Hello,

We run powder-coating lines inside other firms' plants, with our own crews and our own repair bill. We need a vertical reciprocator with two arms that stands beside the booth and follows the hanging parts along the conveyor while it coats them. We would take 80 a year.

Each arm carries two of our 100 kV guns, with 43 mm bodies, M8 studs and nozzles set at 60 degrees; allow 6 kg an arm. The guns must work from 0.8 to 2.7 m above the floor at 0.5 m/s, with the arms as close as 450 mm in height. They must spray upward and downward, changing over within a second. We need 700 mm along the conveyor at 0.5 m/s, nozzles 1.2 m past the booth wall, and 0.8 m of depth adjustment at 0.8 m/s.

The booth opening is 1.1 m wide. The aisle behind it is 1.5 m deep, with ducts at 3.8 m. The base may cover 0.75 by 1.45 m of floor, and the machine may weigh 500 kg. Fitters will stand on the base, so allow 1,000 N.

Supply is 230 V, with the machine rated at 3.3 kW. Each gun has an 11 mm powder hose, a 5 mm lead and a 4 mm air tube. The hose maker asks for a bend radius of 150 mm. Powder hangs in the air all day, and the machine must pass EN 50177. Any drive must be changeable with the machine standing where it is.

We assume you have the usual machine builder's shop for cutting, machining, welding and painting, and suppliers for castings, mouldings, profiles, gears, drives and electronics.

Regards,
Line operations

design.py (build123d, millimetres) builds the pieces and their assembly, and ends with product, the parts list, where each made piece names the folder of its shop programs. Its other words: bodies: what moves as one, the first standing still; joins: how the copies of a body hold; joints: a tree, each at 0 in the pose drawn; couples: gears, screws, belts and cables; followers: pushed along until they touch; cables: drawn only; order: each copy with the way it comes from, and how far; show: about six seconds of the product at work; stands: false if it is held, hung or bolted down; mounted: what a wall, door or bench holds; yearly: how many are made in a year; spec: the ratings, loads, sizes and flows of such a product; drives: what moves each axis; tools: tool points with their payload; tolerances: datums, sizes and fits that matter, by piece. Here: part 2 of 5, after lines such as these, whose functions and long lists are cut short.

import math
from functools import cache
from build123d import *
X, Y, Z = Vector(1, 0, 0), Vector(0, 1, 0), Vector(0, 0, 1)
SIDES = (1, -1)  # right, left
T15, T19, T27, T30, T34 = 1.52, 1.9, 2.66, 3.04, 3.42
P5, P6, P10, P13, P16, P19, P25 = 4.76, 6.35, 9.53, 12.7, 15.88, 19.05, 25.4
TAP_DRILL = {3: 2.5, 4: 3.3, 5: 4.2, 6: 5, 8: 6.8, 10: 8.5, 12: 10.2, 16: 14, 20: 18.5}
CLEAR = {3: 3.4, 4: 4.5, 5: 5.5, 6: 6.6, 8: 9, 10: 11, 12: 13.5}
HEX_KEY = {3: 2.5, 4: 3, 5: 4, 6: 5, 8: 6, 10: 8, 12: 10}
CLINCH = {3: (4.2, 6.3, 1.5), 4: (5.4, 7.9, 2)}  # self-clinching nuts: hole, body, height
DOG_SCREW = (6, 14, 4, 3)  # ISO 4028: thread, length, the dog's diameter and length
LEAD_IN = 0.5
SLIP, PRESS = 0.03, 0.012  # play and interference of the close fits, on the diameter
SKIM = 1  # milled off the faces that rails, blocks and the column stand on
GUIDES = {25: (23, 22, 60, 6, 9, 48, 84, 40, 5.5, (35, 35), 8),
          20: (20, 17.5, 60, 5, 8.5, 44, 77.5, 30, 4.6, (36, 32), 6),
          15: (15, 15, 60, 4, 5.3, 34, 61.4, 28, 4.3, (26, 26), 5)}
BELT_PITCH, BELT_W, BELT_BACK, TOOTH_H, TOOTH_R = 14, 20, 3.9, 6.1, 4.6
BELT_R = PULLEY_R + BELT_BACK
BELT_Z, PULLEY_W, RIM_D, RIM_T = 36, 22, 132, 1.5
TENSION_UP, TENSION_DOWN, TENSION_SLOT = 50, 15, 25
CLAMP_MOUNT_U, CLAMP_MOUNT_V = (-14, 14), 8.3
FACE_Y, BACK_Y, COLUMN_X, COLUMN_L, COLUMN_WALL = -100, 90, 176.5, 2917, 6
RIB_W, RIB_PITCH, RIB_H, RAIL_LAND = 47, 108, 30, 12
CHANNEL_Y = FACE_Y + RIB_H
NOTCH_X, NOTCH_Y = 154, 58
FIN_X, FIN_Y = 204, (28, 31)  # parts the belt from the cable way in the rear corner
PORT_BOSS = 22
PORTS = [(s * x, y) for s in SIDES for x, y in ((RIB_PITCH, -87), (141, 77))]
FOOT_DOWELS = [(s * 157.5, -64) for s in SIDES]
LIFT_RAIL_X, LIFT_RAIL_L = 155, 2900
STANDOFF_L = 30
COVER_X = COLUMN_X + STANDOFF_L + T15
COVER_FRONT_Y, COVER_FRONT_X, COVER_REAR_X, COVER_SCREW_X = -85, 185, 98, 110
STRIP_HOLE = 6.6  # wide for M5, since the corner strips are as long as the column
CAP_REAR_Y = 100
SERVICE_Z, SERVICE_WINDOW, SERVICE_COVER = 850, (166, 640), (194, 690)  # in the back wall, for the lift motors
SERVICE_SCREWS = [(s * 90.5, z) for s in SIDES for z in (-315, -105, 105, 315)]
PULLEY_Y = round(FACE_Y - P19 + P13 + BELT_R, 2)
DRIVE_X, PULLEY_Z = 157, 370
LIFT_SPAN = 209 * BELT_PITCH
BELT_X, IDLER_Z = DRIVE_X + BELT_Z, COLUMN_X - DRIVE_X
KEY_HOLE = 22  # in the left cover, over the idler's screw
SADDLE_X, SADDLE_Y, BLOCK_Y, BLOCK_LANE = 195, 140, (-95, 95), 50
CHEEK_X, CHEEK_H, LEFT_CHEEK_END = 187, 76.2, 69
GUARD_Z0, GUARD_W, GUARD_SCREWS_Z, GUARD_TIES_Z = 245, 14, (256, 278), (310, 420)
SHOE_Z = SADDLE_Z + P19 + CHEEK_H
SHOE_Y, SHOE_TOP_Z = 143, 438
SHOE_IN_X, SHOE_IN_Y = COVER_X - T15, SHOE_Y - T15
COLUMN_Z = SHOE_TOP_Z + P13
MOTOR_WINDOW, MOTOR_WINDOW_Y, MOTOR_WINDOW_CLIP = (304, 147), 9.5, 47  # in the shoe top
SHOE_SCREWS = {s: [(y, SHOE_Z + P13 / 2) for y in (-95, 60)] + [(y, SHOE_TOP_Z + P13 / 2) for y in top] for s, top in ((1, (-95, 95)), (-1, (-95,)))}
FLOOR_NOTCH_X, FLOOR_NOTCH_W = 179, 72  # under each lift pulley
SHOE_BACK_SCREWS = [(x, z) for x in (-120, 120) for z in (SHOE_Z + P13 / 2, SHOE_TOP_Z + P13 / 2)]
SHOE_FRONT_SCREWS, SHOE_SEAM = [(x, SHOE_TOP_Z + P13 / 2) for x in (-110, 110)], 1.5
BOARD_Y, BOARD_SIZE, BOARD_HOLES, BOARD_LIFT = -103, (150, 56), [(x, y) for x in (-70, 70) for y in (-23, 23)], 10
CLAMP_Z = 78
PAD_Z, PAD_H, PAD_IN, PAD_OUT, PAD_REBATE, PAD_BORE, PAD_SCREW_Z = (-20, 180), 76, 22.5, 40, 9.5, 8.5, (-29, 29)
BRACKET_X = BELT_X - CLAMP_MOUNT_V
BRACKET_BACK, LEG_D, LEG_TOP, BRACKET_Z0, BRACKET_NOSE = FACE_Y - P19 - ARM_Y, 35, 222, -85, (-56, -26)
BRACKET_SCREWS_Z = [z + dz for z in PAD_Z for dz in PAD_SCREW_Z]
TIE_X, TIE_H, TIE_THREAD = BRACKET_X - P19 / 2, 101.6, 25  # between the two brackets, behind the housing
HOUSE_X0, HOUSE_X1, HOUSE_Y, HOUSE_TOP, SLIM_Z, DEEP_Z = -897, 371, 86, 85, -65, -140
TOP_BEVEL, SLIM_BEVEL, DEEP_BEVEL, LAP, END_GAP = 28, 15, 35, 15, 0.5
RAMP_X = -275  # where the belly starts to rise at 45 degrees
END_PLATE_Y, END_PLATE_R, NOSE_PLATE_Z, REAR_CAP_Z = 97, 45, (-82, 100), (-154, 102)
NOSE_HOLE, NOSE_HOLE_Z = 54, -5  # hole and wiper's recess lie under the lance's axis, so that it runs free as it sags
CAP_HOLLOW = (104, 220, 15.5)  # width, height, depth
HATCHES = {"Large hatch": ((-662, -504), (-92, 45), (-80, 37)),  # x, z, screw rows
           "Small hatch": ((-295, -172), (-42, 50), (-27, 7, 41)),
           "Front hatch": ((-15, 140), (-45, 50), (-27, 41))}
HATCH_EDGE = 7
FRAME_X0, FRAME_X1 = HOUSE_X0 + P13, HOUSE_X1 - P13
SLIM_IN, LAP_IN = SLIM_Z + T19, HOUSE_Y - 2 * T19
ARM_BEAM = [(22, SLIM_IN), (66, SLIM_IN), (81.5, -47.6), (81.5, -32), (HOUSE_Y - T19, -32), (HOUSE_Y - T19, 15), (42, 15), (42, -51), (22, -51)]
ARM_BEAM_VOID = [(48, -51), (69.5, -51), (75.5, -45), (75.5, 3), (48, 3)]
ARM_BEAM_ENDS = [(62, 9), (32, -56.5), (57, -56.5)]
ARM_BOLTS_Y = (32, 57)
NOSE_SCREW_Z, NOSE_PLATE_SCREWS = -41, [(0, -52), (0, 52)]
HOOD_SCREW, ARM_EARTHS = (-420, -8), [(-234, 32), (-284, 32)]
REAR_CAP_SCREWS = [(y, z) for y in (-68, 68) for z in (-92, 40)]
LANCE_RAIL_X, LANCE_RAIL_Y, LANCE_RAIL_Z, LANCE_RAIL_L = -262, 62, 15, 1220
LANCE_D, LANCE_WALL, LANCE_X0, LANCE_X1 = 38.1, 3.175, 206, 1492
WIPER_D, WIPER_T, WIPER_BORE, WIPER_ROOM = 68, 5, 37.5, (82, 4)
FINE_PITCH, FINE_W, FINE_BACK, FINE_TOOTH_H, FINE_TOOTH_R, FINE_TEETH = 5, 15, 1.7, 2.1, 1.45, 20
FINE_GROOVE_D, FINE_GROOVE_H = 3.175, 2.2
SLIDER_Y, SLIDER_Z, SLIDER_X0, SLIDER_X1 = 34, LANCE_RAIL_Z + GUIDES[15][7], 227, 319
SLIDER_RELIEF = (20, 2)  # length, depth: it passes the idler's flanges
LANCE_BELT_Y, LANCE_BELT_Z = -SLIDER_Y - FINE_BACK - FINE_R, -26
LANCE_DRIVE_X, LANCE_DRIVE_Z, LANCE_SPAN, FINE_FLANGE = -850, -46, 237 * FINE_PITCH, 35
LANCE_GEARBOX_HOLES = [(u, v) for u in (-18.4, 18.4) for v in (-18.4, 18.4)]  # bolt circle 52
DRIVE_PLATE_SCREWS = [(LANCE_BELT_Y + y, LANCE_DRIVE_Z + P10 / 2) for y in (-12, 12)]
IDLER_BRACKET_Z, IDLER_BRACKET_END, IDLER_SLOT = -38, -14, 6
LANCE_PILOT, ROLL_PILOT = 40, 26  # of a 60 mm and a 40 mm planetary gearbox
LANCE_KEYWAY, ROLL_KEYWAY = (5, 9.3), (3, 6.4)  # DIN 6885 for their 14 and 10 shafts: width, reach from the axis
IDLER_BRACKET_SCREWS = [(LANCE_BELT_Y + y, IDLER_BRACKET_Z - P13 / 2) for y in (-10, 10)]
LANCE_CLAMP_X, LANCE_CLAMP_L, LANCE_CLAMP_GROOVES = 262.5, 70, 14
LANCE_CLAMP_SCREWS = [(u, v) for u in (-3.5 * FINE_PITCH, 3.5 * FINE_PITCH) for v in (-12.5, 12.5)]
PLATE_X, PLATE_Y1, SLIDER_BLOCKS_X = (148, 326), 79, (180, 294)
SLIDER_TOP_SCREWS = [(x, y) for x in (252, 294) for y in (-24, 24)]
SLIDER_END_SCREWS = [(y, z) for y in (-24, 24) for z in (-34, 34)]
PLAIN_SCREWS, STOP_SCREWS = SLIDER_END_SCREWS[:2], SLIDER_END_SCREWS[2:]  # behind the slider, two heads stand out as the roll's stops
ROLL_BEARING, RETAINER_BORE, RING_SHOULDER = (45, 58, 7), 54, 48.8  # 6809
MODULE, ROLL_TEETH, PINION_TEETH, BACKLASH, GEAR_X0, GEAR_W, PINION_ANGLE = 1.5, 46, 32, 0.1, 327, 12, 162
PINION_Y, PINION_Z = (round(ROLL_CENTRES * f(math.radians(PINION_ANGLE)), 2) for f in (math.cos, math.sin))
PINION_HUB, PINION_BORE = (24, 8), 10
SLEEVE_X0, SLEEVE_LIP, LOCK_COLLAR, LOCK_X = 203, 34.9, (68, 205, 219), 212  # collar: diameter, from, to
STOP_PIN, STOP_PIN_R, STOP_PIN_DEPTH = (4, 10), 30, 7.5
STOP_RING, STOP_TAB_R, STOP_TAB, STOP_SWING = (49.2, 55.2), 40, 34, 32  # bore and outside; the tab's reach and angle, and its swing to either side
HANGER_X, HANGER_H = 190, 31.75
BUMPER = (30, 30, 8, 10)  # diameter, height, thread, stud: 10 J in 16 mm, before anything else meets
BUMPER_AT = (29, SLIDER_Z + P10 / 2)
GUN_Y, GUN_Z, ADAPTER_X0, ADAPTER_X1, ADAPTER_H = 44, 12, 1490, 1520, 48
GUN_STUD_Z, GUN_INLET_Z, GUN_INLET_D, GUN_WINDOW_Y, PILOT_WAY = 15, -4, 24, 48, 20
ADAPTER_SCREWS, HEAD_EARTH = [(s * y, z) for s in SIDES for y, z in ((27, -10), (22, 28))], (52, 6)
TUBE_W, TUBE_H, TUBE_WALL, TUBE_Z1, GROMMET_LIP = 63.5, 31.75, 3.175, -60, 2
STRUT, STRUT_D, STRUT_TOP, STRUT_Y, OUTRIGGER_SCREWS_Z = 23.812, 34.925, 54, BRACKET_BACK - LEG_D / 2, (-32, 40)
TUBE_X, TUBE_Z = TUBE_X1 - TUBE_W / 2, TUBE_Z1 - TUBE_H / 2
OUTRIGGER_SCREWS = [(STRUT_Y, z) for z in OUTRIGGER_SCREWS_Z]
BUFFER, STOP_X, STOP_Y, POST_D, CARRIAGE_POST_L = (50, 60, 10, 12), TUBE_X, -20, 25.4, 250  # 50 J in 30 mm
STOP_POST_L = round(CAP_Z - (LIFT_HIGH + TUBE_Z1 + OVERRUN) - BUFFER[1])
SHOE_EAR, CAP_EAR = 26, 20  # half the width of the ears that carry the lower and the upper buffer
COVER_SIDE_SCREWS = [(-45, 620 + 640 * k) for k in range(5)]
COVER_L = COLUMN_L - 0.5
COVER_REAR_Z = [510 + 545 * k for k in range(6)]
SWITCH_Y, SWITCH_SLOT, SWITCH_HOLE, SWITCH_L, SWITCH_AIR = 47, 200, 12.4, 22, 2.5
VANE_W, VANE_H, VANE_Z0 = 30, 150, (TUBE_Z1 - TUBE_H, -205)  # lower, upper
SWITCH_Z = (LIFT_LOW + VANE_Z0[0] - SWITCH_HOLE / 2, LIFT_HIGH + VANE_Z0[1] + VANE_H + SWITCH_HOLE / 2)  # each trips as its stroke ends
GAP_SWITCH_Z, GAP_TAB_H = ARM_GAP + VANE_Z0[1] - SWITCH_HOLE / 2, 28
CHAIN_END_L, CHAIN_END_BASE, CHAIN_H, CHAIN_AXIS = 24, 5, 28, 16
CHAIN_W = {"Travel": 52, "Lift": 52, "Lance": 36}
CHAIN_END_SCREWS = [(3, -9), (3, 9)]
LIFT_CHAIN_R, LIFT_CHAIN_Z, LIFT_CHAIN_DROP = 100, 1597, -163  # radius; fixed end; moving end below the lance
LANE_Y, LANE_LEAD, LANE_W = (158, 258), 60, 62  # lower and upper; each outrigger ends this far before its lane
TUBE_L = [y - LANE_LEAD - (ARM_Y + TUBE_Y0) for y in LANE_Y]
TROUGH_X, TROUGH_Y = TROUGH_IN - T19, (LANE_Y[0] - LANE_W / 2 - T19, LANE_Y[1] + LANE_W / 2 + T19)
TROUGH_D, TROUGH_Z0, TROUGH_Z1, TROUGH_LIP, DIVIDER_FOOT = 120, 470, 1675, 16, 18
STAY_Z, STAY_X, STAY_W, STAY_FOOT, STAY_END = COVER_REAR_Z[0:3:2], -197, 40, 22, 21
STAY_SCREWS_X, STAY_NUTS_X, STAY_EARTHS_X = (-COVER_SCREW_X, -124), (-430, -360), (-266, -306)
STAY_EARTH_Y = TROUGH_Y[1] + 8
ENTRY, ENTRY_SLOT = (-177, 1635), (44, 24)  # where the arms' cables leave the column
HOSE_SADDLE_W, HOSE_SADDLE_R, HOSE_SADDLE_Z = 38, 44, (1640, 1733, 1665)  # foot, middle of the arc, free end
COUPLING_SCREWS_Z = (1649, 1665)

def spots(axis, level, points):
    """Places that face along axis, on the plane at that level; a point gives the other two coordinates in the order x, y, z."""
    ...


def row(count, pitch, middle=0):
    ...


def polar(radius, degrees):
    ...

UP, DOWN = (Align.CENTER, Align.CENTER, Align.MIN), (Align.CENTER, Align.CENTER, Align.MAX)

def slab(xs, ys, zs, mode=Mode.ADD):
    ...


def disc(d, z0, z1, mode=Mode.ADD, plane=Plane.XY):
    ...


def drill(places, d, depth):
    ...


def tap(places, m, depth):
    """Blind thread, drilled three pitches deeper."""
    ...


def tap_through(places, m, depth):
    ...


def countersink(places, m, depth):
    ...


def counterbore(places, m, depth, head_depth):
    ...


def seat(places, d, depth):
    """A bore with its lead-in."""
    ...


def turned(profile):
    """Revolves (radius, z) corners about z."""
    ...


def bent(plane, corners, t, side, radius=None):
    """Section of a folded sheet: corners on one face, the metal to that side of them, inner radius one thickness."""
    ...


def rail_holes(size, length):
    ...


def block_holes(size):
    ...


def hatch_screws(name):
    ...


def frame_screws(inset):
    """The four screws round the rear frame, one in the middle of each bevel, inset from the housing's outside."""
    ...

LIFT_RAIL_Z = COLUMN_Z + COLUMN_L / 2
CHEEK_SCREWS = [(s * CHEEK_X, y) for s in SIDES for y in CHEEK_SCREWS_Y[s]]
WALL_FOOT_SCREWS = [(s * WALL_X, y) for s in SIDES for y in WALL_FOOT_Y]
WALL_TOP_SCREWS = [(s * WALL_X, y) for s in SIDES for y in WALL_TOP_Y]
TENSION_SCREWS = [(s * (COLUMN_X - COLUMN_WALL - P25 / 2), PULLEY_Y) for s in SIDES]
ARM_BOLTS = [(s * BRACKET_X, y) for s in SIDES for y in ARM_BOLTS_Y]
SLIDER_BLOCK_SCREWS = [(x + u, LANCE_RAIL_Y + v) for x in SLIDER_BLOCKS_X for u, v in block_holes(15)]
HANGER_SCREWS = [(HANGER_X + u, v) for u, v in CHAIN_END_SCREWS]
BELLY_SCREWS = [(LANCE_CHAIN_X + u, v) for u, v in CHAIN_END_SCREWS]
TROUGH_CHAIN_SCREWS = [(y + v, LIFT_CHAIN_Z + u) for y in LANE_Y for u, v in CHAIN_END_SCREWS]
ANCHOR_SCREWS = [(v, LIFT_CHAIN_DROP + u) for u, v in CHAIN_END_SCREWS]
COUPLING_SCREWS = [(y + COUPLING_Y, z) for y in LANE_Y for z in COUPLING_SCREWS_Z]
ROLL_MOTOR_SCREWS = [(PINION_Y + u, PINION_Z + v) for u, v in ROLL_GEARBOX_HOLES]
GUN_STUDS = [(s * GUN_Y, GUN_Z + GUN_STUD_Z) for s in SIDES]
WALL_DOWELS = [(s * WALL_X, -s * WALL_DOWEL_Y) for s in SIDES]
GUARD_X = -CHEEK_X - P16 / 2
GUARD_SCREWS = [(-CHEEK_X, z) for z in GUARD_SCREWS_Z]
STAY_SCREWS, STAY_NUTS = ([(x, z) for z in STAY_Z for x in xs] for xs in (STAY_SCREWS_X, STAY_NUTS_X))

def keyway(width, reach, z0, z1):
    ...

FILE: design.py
def make_cable_guard():
    """The rising cables are tied in it, clear of the lift belt and of the side cover's edge. x and y count from its corner"""
    length = SADDLE_Y - LEFT_CHEEK_END
    with BuildPart() as p:
        extrude(bent(Plane.XY.offset(GUARD_Z0), [(GUARD_W, 0), (0, 0), (0, length)], T15, Side.RIGHT), COLUMN_Z - GUARD_Z0, dir=Z)
        drill(spots(Y, T15, [(x - GUARD_X, z) for x, z in GUARD_SCREWS]), CLEAR[4], T15)
        drill(spots(-X, 0, [(y, z) for y in row(4, 18, length / 2 + 2) for z in GUARD_TIES_Z]), 5.5, T15)
    return p.part


def shoe_edge_holes(z0):
    for s in SIDES:
        tap(spots(X * s, s * SHOE_IN_X, [(y, P13 / 2) for y, z in SHOE_SCREWS[s] if 0 < z - z0 < P13]), 4, 10)
    for s, screws in zip(SIDES, (SHOE_BACK_SCREWS, SHOE_FRONT_SCREWS)):
        places = spots(Y * s, s * SHOE_IN_Y, [(x, P13 / 2) for x, z in screws if 0 < z - z0 < P13])
        if places:
            tap(places, 4, 10)


def make_shoe_floor():
    """Its two notches let the endless lift belts pass under their pulleys' rims."""
    x, y, wall = SHOE_IN_X, SHOE_IN_Y, DRIVE_X + P19
    with BuildPart() as p:
        with BuildSketch() as plate:
            Polygon((x, -y), (x, y), (-wall - 1, y), (-wall - 1, LEFT_CHEEK_END), (-x, LEFT_CHEEK_END), (-x, -y), align=None)
            with Locations([(s * x, 0) for s in SIDES]):
                Rectangle(2 * (x - FLOOR_NOTCH_X), FLOOR_NOTCH_W, mode=Mode.SUBTRACT)
            fillet(plate.vertices(), 3)
        extrude(amount=P13)
        countersink(spots(Z, P13, CHEEK_SCREWS), 8, P13)
        drill(spots(Z, P13, WALL_FOOT_SCREWS), CLEAR[10], P13)
        tap_through(spots(Z, P13, [(u, BOARD_Y + v) for u, v in BOARD_HOLES]), 3, P13)
        shoe_edge_holes(SHOE_Z)
    return p.part


def make_shoe_top():
    """The column stands on it; the motors rise through its window, and the belts and the arms' cables through its notches.
    The window's clipped corners carry the pull of the column's screws to the walls."""
    local = lambda points: [(x, y - PULLEY_Y) for x, y in points]
    notch = BELT_X - BELT_W / 2 - 5
    with BuildSketch() as window:
        with Locations((0, MOTOR_WINDOW_Y - PULLEY_Y)):
            Rectangle(*MOTOR_WINDOW)
        chamfer(window.vertices(), MOTOR_WINDOW_CLIP)
    with BuildPart() as p:
        with BuildSketch() as plate:
            Rectangle(2 * SHOE_IN_X, 2 * SHOE_IN_Y)
            with Locations((STOP_X, STOP_Y - PULLEY_Y)):
                RegularPolygon(SHOE_EAR, 8, major_radius=False, rotation=22.5)
                Rectangle(-STOP_X, 2 * SHOE_EAR, align=(Align.MIN, Align.CENTER))
            with Locations([(s * SHOE_IN_X, t * (BELT_R - 4)) for s in SIDES for t in SIDES]):
                Rectangle(2 * (SHOE_IN_X - notch), 18, mode=Mode.SUBTRACT)
            with Locations((-notch, STOP_Y + SHOE_EAR - PULLEY_Y)):
                Rectangle(SHOE_IN_X, SHOE_IN_Y, align=(Align.MAX, Align.MIN), mode=Mode.SUBTRACT)
            add(window.sketch, mode=Mode.SUBTRACT)
            fillet(plate.vertices(), 3)
        extrude(amount=P13)
        countersink(spots(Z, P13, WALL_TOP_SCREWS), 10, P13)
        drill(spots(Z, P13, local(PORTS)), CLEAR[10], P13)
        drill(spots(Z, P13, local(FOOT_DOWELS)), 6, P13)
        drill(spots(Z, P13, WALL_DOWELS), 6.02, P13)
        tap_through(spots(Z, P13, local([(STOP_X, STOP_Y)])), BUFFER[2], P13)
        shoe_edge_holes(SHOE_TOP_Z)
    return p.part


def make_shoe_cover():
    height = COLUMN_Z - SHOE_SEAM - SHOE_Z
    with BuildPart() as p:
        section = bent(Plane.XY, [(-COVER_X, SHOE_IN_Y), (-COVER_X, -SHOE_Y), (COVER_X, -SHOE_Y), (COVER_X, SHOE_IN_Y)], T15, Side.LEFT)
        extrude(section, height, dir=Z)
        slab((-COVER_X, -SHOE_IN_X), (STOP_Y - SHOE_EAR - PULLEY_Y - 4, SHOE_Y), (SHOE_TOP_Z - SHOE_Z - 1, height), Mode.SUBTRACT)
        for s in SIDES:
            drill(spots(X * s, s * COVER_X, [(y, z - SHOE_Z) for y, z in SHOE_SCREWS[s]]), CLEAR[4], T15)
        drill(spots(-Y, -SHOE_Y, [(x, z - SHOE_Z) for x, z in SHOE_FRONT_SCREWS]), CLEAR[4], T15)
    return p.part


def make_shoe_back():
    """Closes the shoe behind"""
    height = COLUMN_Z - SHOE_Z
    with BuildPart() as p:
        with BuildSketch(Plane.XZ):
            with Locations((0, height / 2)):
                RectangleRounded(2 * COVER_X, height, 2)
        extrude(amount=-T15)
        drill(spots(Y, T15, [(x, z - SHOE_Z) for x, z in SHOE_BACK_SCREWS]), CLEAR[4], T15)
    return p.part


def make_terminal_board():
    with BuildPart() as p:
        Box(*BOARD_SIZE, 1.6, align=UP)
        drill(spots(Z, 1.6, BOARD_HOLES), 3.2, 1.6)
    return p.part


# ---------------------------------------------------------------- Column


def column_section():
    w, rib, notch, land = COLUMN_WALL, RIB_W / 2, (NOTCH_X, NOTCH_Y), CHANNEL_Y - 2 * SKIM
    outer = [(rib, FACE_Y), (rib, CHANNEL_Y), (RIB_PITCH - rib, CHANNEL_Y), (RIB_PITCH - rib, FACE_Y), (RIB_PITCH + rib, FACE_Y), (RIB_PITCH + rib, land),
             (COLUMN_X, land), (COLUMN_X, FIN_Y[0]), (FIN_X, FIN_Y[0]), (FIN_X, FIN_Y[1]), (COLUMN_X, FIN_Y[1]), (COLUMN_X, NOTCH_Y), notch, (NOTCH_X, BACK_Y)]
    inner = [(rib - w, FACE_Y + w), (rib - w, CHANNEL_Y + w), (RIB_PITCH - rib + w, CHANNEL_Y + w), (RIB_PITCH - rib + w, FACE_Y + w), (RIB_PITCH + rib - w, FACE_Y + w),
             (RIB_PITCH + rib - w, CHANNEL_Y + RAIL_LAND), (COLUMN_X - w, CHANNEL_Y + RAIL_LAND), (COLUMN_X - w, NOTCH_Y - w), (NOTCH_X - w, NOTCH_Y - w), (NOTCH_X - w, BACK_Y - w)]
    with BuildSketch() as section:
        for half, mode in ((outer, Mode.ADD), (inner, Mode.SUBTRACT)):
            Polygon(*half, *[(-x, y) for x, y in reversed(half)], align=None, mode=mode)
        with Locations(*PORTS):
            RegularPolygon(PORT_BOSS / 2, 8, major_radius=False, rotation=22.5)
            Circle(TAP_DRILL[10] / 2, mode=Mode.SUBTRACT)
    return section.sketch


def make_column():
    """Closed against powder: the motors' fans stir the air inside, and its 3 m2 of wall give off their heat.
    Both rail seats, each with a shoulder, are routed in one set-up."""
    local = lambda points: [(u, z - COLUMN_Z) for u, z in points]
    with BuildPart() as p:
        extrude(column_section(), COLUMN_L, dir=Z)
        for s in SIDES:
            slab((s * (LIFT_RAIL_X - GUIDES[20][0] / 2), s * COLUMN_X), (FACE_Y, CHANNEL_Y), (0, COLUMN_L), Mode.SUBTRACT)
        tap_through(spots(-Z, 0, PORTS) + spots(Z, COLUMN_L, PORTS), 10, 30)
        drill(spots(-Z, 0, FOOT_DOWELS), 6.02, 10)
        tap_through(spots(-Y, CHANNEL_Y, local([(s * LIFT_RAIL_X, LIFT_RAIL_Z + z) for s in SIDES for z in rail_holes(20, LIFT_RAIL_L)])), 5, RAIL_LAND)
        tap_through(spots(Y, BACK_Y, local([(s * COVER_SCREW_X, z) for s in SIDES for z in COVER_REAR_Z])), 5, COLUMN_WALL)
        tap_through(spots(Y, BACK_Y, local(STAY_SCREWS[1::2])), 5, COLUMN_WALL)
        with BuildSketch(Plane.XZ.offset(-BACK_Y)):
            with Locations((0, SERVICE_Z - COLUMN_Z)):
                SlotOverall(SERVICE_WINDOW[1], SERVICE_WINDOW[0], rotation=90)
        extrude(amount=COLUMN_WALL, mode=Mode.SUBTRACT)
        tap_through(spots(Y, BACK_Y, local([(x, SERVICE_Z + z) for x, z in SERVICE_SCREWS])), 5, COLUMN_WALL)
        for s in SIDES:
            tap_through(spots(X * s, s * COLUMN_X, local(COVER_SIDE_SCREWS)), 5, COLUMN_WALL)
            drill(spots(X * s, s * COLUMN_X, local([(PULLEY_Y, PULLEY_Z + LIFT_SPAN)])), TENSION_SLOT, COLUMN_WALL)
    return p.part


def make_service_cover():
    """Behind it lie the lift motors' plugs, brakes and encoders; either motor, unplugged, lifts out here"""
    with BuildPart() as p:
        with BuildSketch(Plane.XZ):
            RectangleRounded(*SERVICE_COVER, 6)
        extrude(amount=-T15)
        drill(spots(Y, T15, SERVICE_SCREWS), CLEAR[5], T15)
    return p.part


def make_top_cap():
    (y0, y1), ear_x = (STOP_Y - CAP_EAR, STOP_Y + CAP_EAR), STOP_X - 17
    with BuildPart() as p:
        with BuildSketch() as plate:
            Polygon((COVER_X, FACE_Y), (COVER_X, CAP_REAR_Y), (-COVER_X, CAP_REAR_Y), (-COVER_X, y1), (ear_x, y1), (ear_x, y0), (-COVER_X, y0), (-COVER_X, FACE_Y), align=None)
            fillet(plate.vertices(), 3)
        extrude(amount=P13)
        countersink(spots(Z, P13, PORTS + TENSION_SCREWS + [(STOP_X, STOP_Y)]), 10, P13)
        tap_through(spots(Z, P13, [(0, 0)]), 16, P13)  # for an M16 lifting eye, and plugged after
    return p.part


def make_right_column_cover():
    """x counts from its outer face."""
    with BuildPart() as p:
        section = bent(Plane.XY, [(COVER_FRONT_X - COVER_X, COVER_FRONT_Y), (0, COVER_FRONT_Y), (0, BACK_Y + T15)], T15, Side.LEFT)
        extrude(section, COVER_L, dir=Z)
        slab((-STANDOFF_L, 0), (COVER_FRONT_Y, COVER_FRONT_Y + 4 * T15), (round(PULLEY_Z + LIFT_SPAN - RIM_D / 2 - COLUMN_Z), COLUMN_L), Mode.SUBTRACT)
        drill(spots(X, 0, [(y, z - COLUMN_Z) for y, z in COVER_SIDE_SCREWS]), CLEAR[5], T15)
    return p.part


def make_corner_strip():
    """Closes the right rear corner, and backs the cover's edge"""
    edge, rear = COVER_X - T15, BACK_Y + T15
    with BuildPart() as p:
        extrude(bent(Plane.XY, [(edge, rear - 18), (edge, rear), (COVER_REAR_X, rear)], T15, Side.LEFT), COVER_L, dir=Z)
        drill(spots(Y, rear, [(COVER_SCREW_X, z - COLUMN_Z) for z in COVER_REAR_Z]), STRIP_HOLE, T15)
    return p.part


def make_cable_strip():
    """The left corner strip: the lid of the cable way"""
    with BuildPart() as p:
        add(mirror(make_corner_strip(), Plane.YZ, mode=Mode.PRIVATE))
        drill(spots(Y, BACK_Y + T15, [(x, z - COLUMN_Z) for x, z in STAY_SCREWS[1::2]]), STRIP_HOLE, T15)
        with BuildSketch(Plane.XZ.offset(-BACK_Y)):
            with Locations((ENTRY[0], ENTRY[1] - COLUMN_Z)):
                RectangleRounded(*ENTRY_SLOT, 5)
        extrude(amount=-T15, mode=Mode.SUBTRACT)
    return p.part


def make_left_column_cover():
    """The limit switches are set to the booth's opening along its two slots; the belt is tensioned with the cover on."""
    with BuildPart() as p:
        add(mirror(make_right_column_cover(), Plane.YZ, mode=Mode.PRIVATE))
        with BuildSketch(Plane.YZ):
            with Locations([(SWITCH_Y, z + s * SWITCH_SLOT / 2 - COLUMN_Z) for z, s in zip(SWITCH_Z, SIDES)]):
                SlotCenterToCenter(SWITCH_SLOT, SWITCH_HOLE, rotation=90)
            with Locations((PULLEY_Y, PULLEY_Z + LIFT_SPAN - COLUMN_Z)):
                Circle(KEY_HOLE / 2)
        extrude(amount=T15, mode=Mode.SUBTRACT)
    return p.part


def make_stop_post():
    with BuildPart() as p:
        disc(POST_D, 0, STOP_POST_L)
        tap(spots(-Z, 0, [(0, 0)]) + spots(Z, STOP_POST_L, [(0, 0)]), BUFFER[2], 20)
    return p.part


def make_trough():
    """The lift chains' fixed runs and loops hang in it. x counts from its web, z from its foot."""
    (front, rear), height, root = TROUGH_Y, TROUGH_Z1 - TROUGH_Z0, 3 * T19
    with BuildPart() as p:
        section = bent(Plane.XY.offset(root), [(TROUGH_D, front), (0, front), (0, rear), (TROUGH_D, rear)], T19, Side.RIGHT)
        extrude(section, height - root, dir=Z)
        lip = bent(Plane.XZ.offset(-front - root), [(T19, root), (T19, 0), (-TROUGH_LIP, 0)], T19, Side.RIGHT)
        extrude(lip, rear - front - 2 * root, dir=Y)
        drill(spots(Y, rear, [(x - TROUGH_X, z - TROUGH_Z0) for x, z in STAY_NUTS]), CLINCH[4][0], T19)
        drill(spots(-X, 0, [(y, z - TROUGH_Z0) for y, z in TROUGH_CHAIN_SCREWS + COUPLING_SCREWS]), CLEAR[4], T19)
    return p.part


def make_divider():
    """Two, welded in the trough, give each chain its own channel. x counts from the web, y from the channel's side"""
    with BuildPart() as p:
        section = bent(Plane.XY, [(TROUGH_D - T19, 0), (0, 0), (0, DIVIDER_FOOT)], T15, Side.RIGHT)
        extrude(section, (TROUGH_Z1 - TROUGH_Z0) / 2 - 10, both=True)
    return p.part


def make_trough_stay():
    """Reaches round behind the outriggers; the upper one carries the arms' cables and their earth leads"""
    y0, y1, inner, foot_x, end_x = BACK_Y + T15, TROUGH_Y[1], STAY_X + STAY_W, -COVER_REAR_X - 3, STAY_NUTS_X[0] - 12
    with BuildPart() as p:
        with BuildSketch() as plate:
            Polygon((foot_x, y0), (foot_x, y0 + STAY_FOOT), (STAY_SCREWS_X[1] - 10, y0 + STAY_FOOT), (inner, y0 + 2 * STAY_FOOT), (inner, y1 + STAY_W / 2), (inner - STAY_W / 2, y1 + STAY_W),
                    (STAY_NUTS_X[1] + 30, y1 + STAY_W), (STAY_NUTS_X[1] + 11, y1 + STAY_END), (end_x, y1 + STAY_END), (end_x, y1), (STAY_X, y1), (STAY_X, y0 + 2 * STAY_FOOT), (-NOTCH_X, y0), align=None)
            fillet(plate.vertices(), 3)
        extrude(amount=P19 / 2, both=True)
        drill(spots(Y, y0 + STAY_FOOT, [(x, 0) for x in STAY_SCREWS_X]), CLEAR[5], STAY_FOOT)
        drill(spots(Y, y1 + STAY_END, [(x, 0) for x in STAY_NUTS_X]), CLEAR[4], STAY_END)
        tap(spots(Z, P19 / 2, [(x, STAY_EARTH_Y) for x in STAY_EARTHS_X]), 6, 11)
    return p.part


def make_hose_saddle():
    """The powder hoses come in over it. z counts from the middle of its arc."""
    foot, middle, end = HOSE_SADDLE_Z
    r = HOSE_SADDLE_R + T34
    with BuildPart() as p:
        with BuildSketch(Plane.XZ):
            with BuildLine():
                Line((0, foot - middle), (0, 0))
                CenterArc((-r, 0), r, 0, 180)
                Line((-2 * r, 0), (-2 * r, end - middle))
                offset(amount=T34, side=Side.LEFT)
            make_face()
        extrude(amount=HOSE_SADDLE_W / 2, both=True)
        drill(spots(X, 0, [(0, z - middle) for z in COUPLING_SCREWS_Z]), CLEAR[4], T34)
    return p.part


# ---------------------------------------------------------------- Carriage


def make_block_pad():
    """Sits on a guide block; the belt runs through its rebate."""
    with BuildPart() as p:
        slab((-PAD_IN, PAD_OUT), (-P19, 0), (-PAD_H / 2, PAD_H / 2))
        slab((PAD_IN - 1, PAD_OUT), (-PAD_REBATE, 0), (-PAD_H / 2, PAD_H / 2), Mode.SUBTRACT)
        counterbore(spots(-Y, -P19, [(v, u) for u, v in block_holes(20)]), 5, P19, PAD_BORE)
        tap_through(spots(-Y, -P19, [(BRACKET_X - LIFT_RAIL_X, z) for z in PAD_SCREW_Z]), 6, P19 - PAD_REBATE)
    return p.part


def make_carriage_bracket():
    front = BRACKET_BACK - LEG_D
    with BuildPart() as p:
        with BuildSketch(Plane.YZ) as side:
            Polygon((BRACKET_NOSE[1], BRACKET_Z0), (BRACKET_BACK, BRACKET_Z0), (BRACKET_BACK, LEG_TOP), (front, LEG_TOP), (front, SLIM_Z), (BRACKET_NOSE[0], SLIM_Z),
                    (BRACKET_NOSE[0], SLIM_Z - 3), align=None)
            fillet(side.vertices().sort_by_distance((front, SLIM_Z))[0], 6.5)
        extrude(amount=P19 / 2, both=True)
        drill(spots(-Y, front, [(0, z) for z in BRACKET_SCREWS_Z + [CLAMP_Z + u for u in CLAMP_MOUNT_U]]), CLEAR[6], LEG_D)
        drill(spots(-Z, BRACKET_Z0, [(0, y) for y in ARM_BOLTS_Y]), CLEAR[8], SLIM_Z - BRACKET_Z0)
        drill(spots(-X, -P19 / 2, OUTRIGGER_SCREWS), CLEAR[10], P19)
    return p.part


def make_carriage_tie():
    """Makes one frame of both brackets, since the belt lifts only one of them. The outrigger's screws hold its left end"""
    middle = sum(OUTRIGGER_SCREWS_Z) / 2
    with BuildPart() as p:
        slab((-TIE_X, TIE_X), (-P19 / 2, P19 / 2), (middle - TIE_H / 2, middle + TIE_H / 2))
        for s in SIDES:
            tap(spots(X * s, s * TIE_X, [(0, z) for z in OUTRIGGER_SCREWS_Z]), 10, TIE_THREAD)
    return p.part


def outrigger_tube(length):
    with BuildPart() as p:
        with BuildSketch(Plane.XZ):
            RectangleRounded(TUBE_W, TUBE_H, 2 * TUBE_WALL)
            offset(amount=-TUBE_WALL, mode=Mode.SUBTRACT)
        extrude(amount=-length)
    return p.part


def make_short_outrigger():
    return outrigger_tube(TUBE_L[0])


def make_long_outrigger():
    return outrigger_tube(TUBE_L[1])


def make_outrigger_strut():
    """Welded on the outrigger's side and bolted through the left carriage bracket into the tie: the buffers' blows go this way, past the arm."""
    with BuildPart() as p:
        slab((0, STRUT), (-STRUT_D / 2, STRUT_D / 2), (TUBE_Z1 - TUBE_H, STRUT_TOP))
        drill(spots(-X, 0, [(0, z) for z in OUTRIGGER_SCREWS_Z]), CLEAR[10], STRUT)
    return p.part


def make_chain_anchor():
    """Welded on the outrigger's side; y counts from the chain's lane."""
    top, under, foot, half = TUBE_Z + 8, TUBE_Z - 8, LIFT_CHAIN_DROP - CHAIN_END_L / 2, CHAIN_W["Lift"] / 2
    with BuildPart() as p:
        with BuildSketch(Plane.YZ) as plate:
            Polygon((-LANE_LEAD - 28, top), (-LANE_LEAD - 28, under), (-LANE_LEAD, under), (-half, under - 30), (-half, foot), (half, foot), (half, top), align=None)
            fillet(plate.vertices(), 2)
        extrude(amount=T30)
        drill(spots(X, T30, ANCHOR_SCREWS), CLEAR[4], T30)
    return p.part


def make_carriage_post():
    """Carries the buffer between the two arms."""
    with BuildPart() as p:
        disc(POST_D, 0, CARRIAGE_POST_L)
        tap(spots(Z, CARRIAGE_POST_L, [(0, 0)]), BUFFER[2], 20)
    return p.part


def make_switch_vane():
    """Welded on the outrigger's side; it keeps a limit switch open from the trip to well past the buffer"""
    with BuildPart() as p:
        with BuildSketch(Plane.YZ):
            RectangleRounded(VANE_W, VANE_H, 2, align=(Align.CENTER, Align.MIN))
        extrude(amount=T30)
    return p.part


def make_switch_tab():
    """Welded on the carriage post, for the switch that guards the gap between the arms"""
    with BuildPart() as p:
        with BuildSketch(Plane.YZ):
            with Locations(((STOP_Y - SWITCH_Y) / 2, 0)):
                RectangleRounded(SWITCH_Y - STOP_Y + GAP_TAB_H, GAP_TAB_H, 3)
            Circle(SWITCH_HOLE / 2, mode=Mode.SUBTRACT)
        extrude(amount=T30)
    return p.part


# ---------------------------------------------------------------- Arm


def arm_beam_section():
    with BuildSketch(Plane.YZ) as section:
        Polygon(*ARM_BEAM, align=None)
        Polygon(*ARM_BEAM_VOID, align=None, mode=Mode.SUBTRACT)
    return section.sketch


def make_arm_beam():
    foot = ARM_BEAM[-1][1] - SLIM_IN
    with BuildPart() as p:
        extrude(Pos(FRAME_X0, 0, 0) * arm_beam_section(), FRAME_X1 - FRAME_X0, dir=X)
        tap(spots(-X, FRAME_X0, ARM_BEAM_ENDS) + spots(X, FRAME_X1, ARM_BEAM_ENDS), 5, 15)
        tap_through(spots(Z, LANCE_RAIL_Z, [(LANCE_RAIL_X + x, LANCE_RAIL_Y) for x in rail_holes(15, LANCE_RAIL_L)]), 4, RAIL_LAND)
        tap_through(spots(-Z, SLIM_IN, ARM_BOLTS), 8, foot)
        tap_through(spots(-Z, SLIM_IN, ARM_EARTHS), 6, foot)
        tap_through(spots(Y, HOUSE_Y - T19, [HOOD_SCREW]), 4, HOUSE_Y - T19 - ARM_BEAM_VOID[2][0])
    return p.part


def frame_outline(floor, bevel, inset):
    """The inside of the housing, clear of its laps and bend radii."""
    y, slant = LAP_IN - 0.05, inset * math.sqrt(2)
    top, low = HOUSE_Y + HOUSE_TOP - TOP_BEVEL - slant, HOUSE_Y - floor - bevel - slant
    z0, z1 = floor + inset, HOUSE_TOP - inset
    half = [(low + z0, z0), (y, y - low), (y, top - y), (top - z1, z1)]
    with BuildSketch(Plane.YZ) as outline:
        Polygon(*half, *[(-u, v) for u, v in reversed(half)], align=None)
        fillet(outline.vertices(), 4)
    return outline.sketch


FRAME_INSET = T19 + 0.05


def make_rear_frame():
    with BuildPart() as p:
        extrude(frame_outline(DEEP_Z, DEEP_BEVEL, FRAME_INSET), P13, dir=X)
        with BuildSketch(Plane.YZ):
            with Locations((-1, -45)):
                RectangleRounded(42, 158, 8)  # the hose loop reaches into it
        extrude(amount=P13, mode=Mode.SUBTRACT)
        countersink(spots(-X, 0, ARM_BEAM_ENDS + DRIVE_PLATE_SCREWS), 5, P13)
        tap_through(spots(-X, 0, REAR_CAP_SCREWS), 5, P13)
        tap_through(spots(-X, 0, [BUMPER_AT]), BUMPER[2], P13)
        tap([Pos(-HOUSE_X0, 0, 0) * at for at in frame_screws(FRAME_INSET)], 4, 10)
    return p.part


def make_nose_frame():
    """The wiper floats in its recess, and follows the lance as that sags."""
    with BuildPart() as p:
        extrude(frame_outline(SLIM_Z, SLIM_BEVEL, FRAME_INSET), P13, dir=X)
        drill(spots(X, P13, [(0, NOSE_HOLE_Z)]), NOSE_HOLE, P13)
        seat(spots(X, P13, [(0, NOSE_HOLE_Z)]), *WIPER_ROOM)
        drill(spots(X, P13, [(PINION_Y, PINION_Z)]), PINION_HUB[0] + 4, P13)
        countersink(spots(X, P13, ARM_BEAM_ENDS + IDLER_BRACKET_SCREWS), 5, P13)
        tap_through(spots(X, P13, [BUMPER_AT]), BUMPER[2], P13)
        tap_through(spots(X, P13, NOSE_PLATE_SCREWS), 4, P13)
        for s in SIDES:
            tap(spots(Y * s, s * (LAP_IN - 0.05), [(P13 / 2, NOSE_SCREW_Z)]), 4, 9)
    return p.part


def ramp(z):
    """Where the sloping end of the belly is at that height."""
    return RAMP_X + z - DEEP_Z


def make_hood():
    """Lifts off upward, with the arm in place, and lays the lance's drive, belt and slider open."""
    slim, deep, shoulder = SLIM_Z + SLIM_BEVEL, DEEP_Z + DEEP_BEVEL, HOUSE_TOP - TOP_BEVEL
    half = [(HOUSE_Y, deep), (HOUSE_Y, shoulder), (HOUSE_Y - TOP_BEVEL, HOUSE_TOP)]
    with BuildPart() as p:
        section = bent(Plane.YZ.offset(HOUSE_X0 + END_GAP), half + [(-y, z) for y, z in reversed(half)], T19, Side.LEFT)
        extrude(section, HOUSE_X1 - HOUSE_X0 - 2 * END_GAP, dir=X)
        with BuildSketch(Plane.XZ):
            Polygon((ramp(deep), deep), (HOUSE_X1, deep), (HOUSE_X1, slim), (ramp(slim), slim), align=None)
        extrude(amount=HOUSE_Y, both=True, mode=Mode.SUBTRACT)
        with BuildSketch(Plane.XZ.offset(HOUSE_Y)):
            for (x0, x1), (z0, z1), _ in HATCHES.values():
                with Locations(((x0 + x1) / 2, (z0 + z1 + 2) / 2)):
                    RectangleRounded(x1 - x0 - 4 * HATCH_EDGE, z1 - z0 - 22, 6)
        extrude(amount=-T19, mode=Mode.SUBTRACT)
        with BuildSketch(Plane.XZ.offset(-HOUSE_Y)):
            with Locations((TUBE_X - 4, TUBE_Z1 - TUBE_WALL)):
                RectangleRounded(54, 60, 4, align=(Align.CENTER, Align.MAX))  # notch over the cables from the outrigger
        extrude(amount=T19, mode=Mode.SUBTRACT)
        drill(spots(-Y, -HOUSE_Y, [at for name in HATCHES for at in hatch_screws(name)]), CLINCH[3][0], T19)
        drill(spots(Y, HOUSE_Y, [HOOD_SCREW]), CLEAR[4], T19)
        drill(frame_screws(0)[:2], CLEAR[5], T19)  # wide, to take up the lengths' scatter
        for s in SIDES:
            drill(spots(Y * s, s * HOUSE_Y, [(FRAME_X1 + P13 / 2, NOSE_SCREW_Z)]), CLEAR[4], T19)
    return p.part


def pan_section(x, floor, bevel):
    """A pan whose upright laps lie inside the hood."""
    y = HOUSE_Y - T19
    half = [(HOUSE_Y - bevel, floor), (y, floor + bevel - T19), (y, floor + bevel + LAP)]
    return bent(Plane.YZ.offset(x), [(-u, v) for u, v in reversed(half)] + half, T19, Side.LEFT)


def make_arm_floor():
    start = ramp(SLIM_Z) - 2
    with BuildPart() as p:
        extrude(pan_section(start, SLIM_Z, SLIM_BEVEL), HOUSE_X1 - END_GAP - start, dir=X)
        drill(spots(-Z, SLIM_Z, ARM_BOLTS), CLEAR[8], T19)
        for s in SIDES:
            drill(spots(Y * s, s * (HOUSE_Y - T19), [(FRAME_X1 + P13 / 2, NOSE_SCREW_Z)]), CLEAR[4], T19)
    return p.part

def make_belly():
    """The deep rear pan; its front end folds up at 45 degrees and closes the step."""
    slope, setback = math.sqrt(2), 2 * T19 * math.tan(math.radians(22.5))
    root, end, keel = RAMP_X - 2 * setback, ramp(DEEP_Z + DEEP_BEVEL - 2 * T19), HOUSE_Y - DEEP_BEVEL
    flat, tongue, first = (DEEP_BEVEL - T19) * slope - setback, keel - 5, 4
    rise = lambda z: (z - DEEP_Z) * slope
    with BuildPart() as p:
        extrude(pan_section(HOUSE_X0 + END_GAP, DEEP_Z, DEEP_BEVEL), end - HOUSE_X0 - END_GAP, dir=X)
        slab((root, end), (-keel, keel), (DEEP_Z, DEEP_Z + 2 * T19), Mode.SUBTRACT)
        for s in SIDES:
            with BuildSketch(Plane((0, s * keel, DEEP_Z), x_dir=X, z_dir=(0, -1, s))):
                Polygon((root, -5), (end, -5), (end, flat), (end - 2, flat), (root, setback + 2), align=None)
            extrude(amount=3 * T19, both=True, mode=Mode.SUBTRACT)
        fold = bent(Plane.XZ, [(root, DEEP_Z), (RAMP_X, DEEP_Z), (RAMP_X + first / slope, DEEP_Z + first / slope)], T19, Side.LEFT)
        extrude(fold, tongue, both=True)
        half = [(first, tongue), (rise(-107), LAP_IN - 3.5), (rise(-103), LAP_IN - 0.5), (rise(-100), HOUSE_Y - T19 - 0.3), (rise(-56), HOUSE_Y - T19 - 0.3),
                (rise(-56), HOUSE_Y - 4.3), (rise(SLIM_Z - 1.6), HOUSE_Y - SLIM_BEVEL)]
        with BuildSketch(Plane((RAMP_X, 0, DEEP_Z), x_dir=(1, 0, 1), z_dir=(-1, 0, 1))):
            Polygon(*[(u, -v) for u, v in half], *reversed(half), align=None)
        extrude(amount=T19)
        drill(frame_screws(0)[2:], CLEAR[5], T19)
        drill(spots(-Z, DEEP_Z, BELLY_SCREWS), CLEAR[4], T19)
    return p.part


def hatch(name):
    (x0, x1), (z0, z1), _ = HATCHES[name]
    with BuildPart() as p:
        with BuildSketch(Plane.XZ):
            RectangleRounded(x1 - x0, z1 - z0, 3, align=Align.MIN)
        extrude(amount=T19)
        drill(spots(-Y, -T19, [(x - x0, z - z0) for x, z in hatch_screws(name)]), CLEAR[3], T19)
    return p.part


def make_large_hatch():
    return hatch("Large hatch")


def make_small_hatch():
    return hatch("Small hatch")


def make_front_hatch():
    return hatch("Front hatch")


def end_plate(z0, z1):
    with BuildSketch(Plane.YZ) as outline:
        with Locations((0, (z0 + z1) / 2)):
            RectangleRounded(2 * END_PLATE_Y, z1 - z0, END_PLATE_R)
    return outline.sketch


def make_nose_plate():
    with BuildPart() as p:
        extrude(end_plate(*NOSE_PLATE_Z), P5, dir=X)
        drill(spots(X, P5, [(0, NOSE_HOLE_Z)]), NOSE_HOLE, P5)
        countersink(spots(X, P5, NOSE_PLATE_SCREWS), 4, P5)
    return p.part


def make_rear_cap():
    """Hollow: the lance's drag chain reaches into it."""
    width, height, depth = CAP_HOLLOW
    with BuildPart() as p:
        extrude(end_plate(*REAR_CAP_Z), P19, dir=-X)
        with BuildSketch(Plane.YZ):
            with Locations((0, sum(REAR_CAP_Z) / 2)):
                SlotOverall(height, width, rotation=90)
        extrude(amount=-depth, mode=Mode.SUBTRACT)
        drill(spots(-X, -P19, REAR_CAP_SCREWS), CLEAR[5], P19)
    return p.part


def make_wiper():
    with BuildPart() as p:
        disc(WIPER_D, 0, WIPER_T)
        disc(WIPER_BORE, 0, WIPER_T, Mode.SUBTRACT)
    return p.part


def make_lance_drive_plate():
    root = FRAME_X0 - LANCE_DRIVE_X
    with BuildPart() as p:
        slab((root, 33), (-30, 30), (0, P10))
        seat(spots(-Z, 0, [(0, 0)]), LANCE_PILOT + SLIP, P10)
        countersink(spots(Z, P10, LANCE_GEARBOX_HOLES), 5, P10)
        tap(spots(-X, root, [(y - LANCE_BELT_Y, P10 / 2) for y, _ in DRIVE_PLATE_SCREWS]), 5, 10)
    return p.part


def make_lance_idler_bracket():
    """The set screw in its end pushes the idler along the slot, to tension the belt."""
    root = FRAME_X1 - LANCE_DRIVE_X - LANCE_SPAN
    with BuildPart() as p:
        slab((IDLER_BRACKET_END, root), (-15.5, 15.5), (-P13, 0))
        with BuildSketch():
            SlotCenterToCenter(IDLER_SLOT, CLEAR[6])
        extrude(amount=-P13, mode=Mode.SUBTRACT)
        tap(spots(X, root, [(y - LANCE_BELT_Y, -P13 / 2) for y, _ in IDLER_BRACKET_SCREWS]), 5, 13)
        tap_through(spots(-X, IDLER_BRACKET_END, [(0, -P13 / 2)]), 4, -IDLER_BRACKET_END - IDLER_SLOT / 2)
    return p.part


# ---------------------------------------------------------------- Slider and roll


def make_slider_plate():
    local = lambda points: [(x - PLATE_X[0], y) for x, y in points]
    with BuildPart() as p:
        with BuildSketch():
            with Locations((0, -SLIDER_Y)):
                RectangleRounded(PLATE_X[1] - PLATE_X[0], PLATE_Y1 + SLIDER_Y + 2, 2, align=Align.MIN)
        extrude(amount=P10)
        drill(spots(Z, P10, local(SLIDER_BLOCK_SCREWS + HANGER_SCREWS)), CLEAR[4], P10)
        drill(spots(Z, P10, local(SLIDER_TOP_SCREWS)), CLEAR[5], P10)
        drill(spots(Z, P10, local([(LOCK_X, 0)])), 9, P10)  # over the lance's lock screws
    return p.part


def make_slider_block():
    length = SLIDER_X1 - SLIDER_X0
    with BuildPart() as p:
        slab((0, length), (-SLIDER_Y, SLIDER_Y), (-SLIDER_Z, SLIDER_Z))
        slab((length - SLIDER_RELIEF[0], length), (-SLIDER_Y, SLIDER_RELIEF[1] - SLIDER_Y), (-SLIDER_Z, SLIDER_Z), Mode.SUBTRACT)
        seat(spots(X, length, [(0, 0)]) + spots(-X, 0, [(0, 0)]), ROLL_BEARING[1], length)
        tap(spots(X, length, SLIDER_END_SCREWS) + spots(-X, 0, SLIDER_END_SCREWS), 5, 13)
        tap(spots(Z, SLIDER_Z, [(x - SLIDER_X0, y) for x, y in SLIDER_TOP_SCREWS]), 5, 12)
        for u, v in LANCE_CLAMP_SCREWS:
            place = spots(-Y, -SLIDER_Y, [(LANCE_CLAMP_X + u - SLIDER_X0, LANCE_BELT_Z + v)])
            (tap_through if v > 0 else tap)(place, 4, 10)
    return p.part


def make_bearing_spacer():
    with BuildPart() as p:
        length = SLIDER_X1 - SLIDER_X0 - 2 * ROLL_BEARING[2]
        disc(ROLL_BEARING[1] - 0.2, 0, length)
        disc(RETAINER_BORE - 1, 0, length, Mode.SUBTRACT)
    return p.part


def retainer(corners):
    with BuildSketch(Plane.YZ) as outline:
        Polygon(*corners, align=None)
        fillet(outline.vertices(), 3)
        Circle(RETAINER_BORE / 2, mode=Mode.SUBTRACT)
    return outline.sketch


def make_roll_motor_plate():
    """Holds the front bearing in and carries the roll gearmotor."""
    y, z, ear = SLIDER_Y - SLIDER_RELIEF[1], SLIDER_Z - 0.5, PINION_Y - 22
    with BuildPart() as p:
        extrude(retainer([(-y, -z), (y, -z), (y, z), (ear, z), (ear, PINION_Z - 22), (-y, PINION_Z - 22)]), P6, dir=X)
        seat(spots(-X, 0, [(PINION_Y, PINION_Z)]), ROLL_PILOT + SLIP, P6)
        countersink(spots(X, P6, SLIDER_END_SCREWS), 5, P6)
        countersink(spots(X, P6, ROLL_MOTOR_SCREWS), 3, P6)
    return p.part


def make_bearing_retainer():
    y, z = SLIDER_Y - 1, SLIDER_Z - 0.5
    with BuildPart() as p:
        extrude(retainer([(-y, -z), (y, -z), (y, z), (-y, z)]), P5, dir=-X)
        countersink(spots(-X, -P5, PLAIN_SCREWS), 5, P5)
        drill(spots(-X, -P5, STOP_SCREWS), CLEAR[5], P5)
    return p.part


def make_stop_ring():
    """Floats on the lock collar's neck. The collar's pin takes its tab along to a screw's head, which ends the roll at 191 degrees either way."""
    bore, outside = STOP_RING
    with BuildPart() as p:
        with BuildSketch():
            Circle(STOP_TAB_R)
            Polygon((0, 0), polar(2 * STOP_TAB_R, -STOP_TAB / 2), polar(2 * STOP_TAB_R, STOP_TAB / 2), align=None, mode=Mode.INTERSECT)
            Circle(outside / 2)
            Circle(bore / 2, mode=Mode.SUBTRACT)
        extrude(amount=T27)
    return p.part


def gear_outline(teeth):
    """Involute spur teeth, 20 degrees, one tooth on +x."""
    pitch = MODULE * teeth / 2
    base, root, tip = pitch * math.cos(math.radians(20)), pitch - 1.25 * MODULE, pitch + MODULE
    involute = lambda r: math.sqrt(max(r * r / base**2 - 1, 0)) - math.acos(min(base / r, 1))
    half = lambda r: math.degrees((math.pi * MODULE / 2 - BACKLASH) / 2 / pitch + involute(pitch) - involute(r))
    foot = max(root + 0.4, base)
    step, corner = 360 / teeth, half(foot) + math.degrees(0.25 / root)
    with BuildLine() as tooth:
        for s in SIDES:
            Line(polar(root, s * corner), polar(foot, s * half(foot)))
            ThreePointArc(*[polar(r, s * half(r)) for r in (foot, (foot + tip) / 2, tip)])
        ThreePointArc(*[polar(tip, s * half(tip)) for s in (-1, 0, 1)])
        ThreePointArc(polar(root, corner), polar(root, step / 2), polar(root, step - corner))
    with BuildSketch() as outline:
        make_face([Rot(0, 0, step * k) * edge for k in range(teeth) for edge in tooth.edges()])
    return outline.sketch


def lock_screws(radius, level):
    return [Plane((*polar(radius, a), level), z_dir=(*polar(1, a), 0)).location for a in (0, 180)]


def sleeve_profile():
    """z is the arm's x less the rear bearing's place."""
    at = lambda x: x - SLIDER_X0
    r, bore, tip, c = (ROLL_BEARING[0] + PRESS) / 2, LANCE_D / 2 + 0.05, MODULE * (ROLL_TEETH + 2) / 2, LEAD_IN
    front = at(GEAR_X0 + GEAR_W)
    return [(SLEEVE_LIP / 2, at(SLEEVE_X0)), (r - c, at(SLEEVE_X0)), (r, at(SLEEVE_X0) + c), (r, at(SLIDER_X1)), (RING_SHOULDER / 2, at(SLIDER_X1)), (RING_SHOULDER / 2, at(GEAR_X0)),
            (tip, at(GEAR_X0)), (tip, front), (bore + 1, front), (bore, front - 1), (bore, at(LANCE_X0)), (SLEEVE_LIP / 2, at(LANCE_X0))]


def make_roll_sleeve():
    """Carries the lance; its gear is cut on it."""
    with BuildPart() as p:
        turned(sleeve_profile())
        with BuildSketch(Plane.XY.offset(GEAR_X0 - SLIDER_X0)):
            Circle(MODULE * ROLL_TEETH)
            add(gear_outline(ROLL_TEETH), mode=Mode.SUBTRACT)
        extrude(amount=GEAR_W, mode=Mode.SUBTRACT)
        drill(lock_screws(ROLL_BEARING[0] / 2 + 1, LOCK_X - SLIDER_X0), 6.1, 6)
    return p.part


def make_lock_collar():
    """Its two screws pass through the sleeve and clamp the lance, their dogs in its holes."""
    d, x0, x1 = LOCK_COLLAR
    r = ROLL_BEARING[0] / 2 + SLIP
    with BuildPart() as p:
        turned([(r, x0 - SLIDER_X0), (d / 2, x0 - SLIDER_X0), (d / 2, x1 - SLIDER_X0), (RING_SHOULDER / 2, x1 - SLIDER_X0), (RING_SHOULDER / 2, 0), (r + LEAD_IN, 0), (r, -LEAD_IN)])
        tap_through(lock_screws(d / 2, LOCK_X - SLIDER_X0), 6, d / 2 - r + 1)
        drill(spots(Z, x1 - SLIDER_X0, [(0, STOP_PIN_R)]), STOP_PIN[0], STOP_PIN_DEPTH)
    return p.part


def make_roll_pinion():
    d, length = PINION_HUB
    with BuildPart() as p:
        extrude(gear_outline(PINION_TEETH), GEAR_W, dir=Z)
        disc(d, GEAR_W, GEAR_W + length)
        seat(spots(-Z, 0, [(0, 0)]), PINION_BORE + SLIP, GEAR_W + length)
        keyway(*ROLL_KEYWAY, 0, GEAR_W + length)
        tap_through(lock_screws(d / 2, GEAR_W + length / 2)[1:], 4, d / 2)
    return p.part


def make_lance_clamp():
    """Takes seven teeth of each end of the belt; y counts from its grooved face."""
    with BuildPart() as p:
        slab((-LANCE_CLAMP_L / 2, LANCE_CLAMP_L / 2), (-P6, 0), (-17, 17))
        with BuildSketch():
            with GridLocations(FINE_PITCH, 0, LANCE_CLAMP_GROOVES, 1):
                SlotOverall(2 * FINE_GROOVE_H, FINE_GROOVE_D, rotation=90)
        extrude(amount=17, both=True, mode=Mode.SUBTRACT)
        drill(spots(-Y, -P6, LANCE_CLAMP_SCREWS), CLEAR[4], P6)
    return p.part


def make_chain_hanger():
    with BuildPart() as p:
        Box(22.225, CHAIN_W["Lance"], HANGER_H, align=DOWN)
        drill(spots(Z, 0, CHAIN_END_SCREWS), CLEAR[4], HANGER_H)
    return p.part


# ---------------------------------------------------------------- Lance and head


def make_lance():
    with BuildPart() as p:
        disc(LANCE_D, 0, LANCE_X1 - LANCE_X0)
        disc(LANCE_D - 2 * LANCE_WALL, 0, LANCE_X1 - LANCE_X0, Mode.SUBTRACT)
        drill(lock_screws(LANCE_D / 2, LOCK_X - LANCE_X0), DOG_SCREW[2] + 0.1, 2 * LANCE_WALL)  # for the lock screws' dogs
    return p.part


def head_outline():
    with BuildSketch(Plane.YZ) as outline:
        Polygon((0, 0), (GUN_Y, GUN_Z), (-GUN_Y, GUN_Z), align=None)
        offset(amount=ADAPTER_H / 2)
    return outline.sketch


def make_lance_flange():
    """Welded on the lance, whose end stands through it and centres the adapter."""
    with BuildPart() as p:
        extrude(head_outline(), P6, dir=X)
        drill(spots(X, P6, [(0, 0)]), LANCE_D + 0.2, P6)
        drill(spots(X, P6, GUN_STUDS), CLEAR[8], P6)
        drill(spots(X, P6, ADAPTER_SCREWS), CLEAR[5], P6)
        tap_through(spots(X, P6, [HEAD_EARTH]), 6, P6)
    return p.part


def make_gun_adapter():
    """The hoses fan out in its window. x counts from its front face."""
    back = ADAPTER_X0 - ADAPTER_X1
    with BuildPart() as p:
        extrude(head_outline(), -back, dir=-X)
        with BuildSketch(Plane.YZ):
            with Locations((0, GUN_Z + GUN_INLET_Z)):
                SlotCenterToCenter(2 * GUN_WINDOW_Y, GUN_INLET_D)
        extrude(amount=back, mode=Mode.SUBTRACT)
        seat(spots(-X, back, [(0, 0)]), LANCE_D + 0.1, PILOT_WAY)
        drill(spots(X, 0, GUN_STUDS), CLEAR[8], -back)
        tap(spots(-X, back, ADAPTER_SCREWS), 5, 15)
    return p.part


def make_gun_plate():
    with BuildPart() as p:
        with BuildSketch(Plane.YZ):
            SlotCenterToCenter(2 * GUN_Y, ADAPTER_H)
        extrude(amount=P6)
        drill(spots(X, P6, [(y, GUN_INLET_Z) for y, _ in GUN_STUDS]), GUN_INLET_D - 1, P6)
        drill(spots(X, P6, [(y, GUN_STUD_Z) for y, _ in GUN_STUDS]), CLEAR[8], P6)
    return p.part


# ---------------------------------------------------------------- Bought parts


def socket(m, top, depth):
    with BuildSketch(Plane.XY.offset(top)) as key:
        RegularPolygon(HEX_KEY[m] / 2, 6, major_radius=False)
    extrude(key.sketch, -depth, mode=Mode.SUBTRACT)


def hexagon(across, z0, z1, mode=Mode.ADD):
    with BuildSketch(Plane.XY.offset(z0)) as flats:
        RegularPolygon(across / 2, 6, major_radius=False)
    extrude(flats.sketch, z1 - z0, mode=mode)
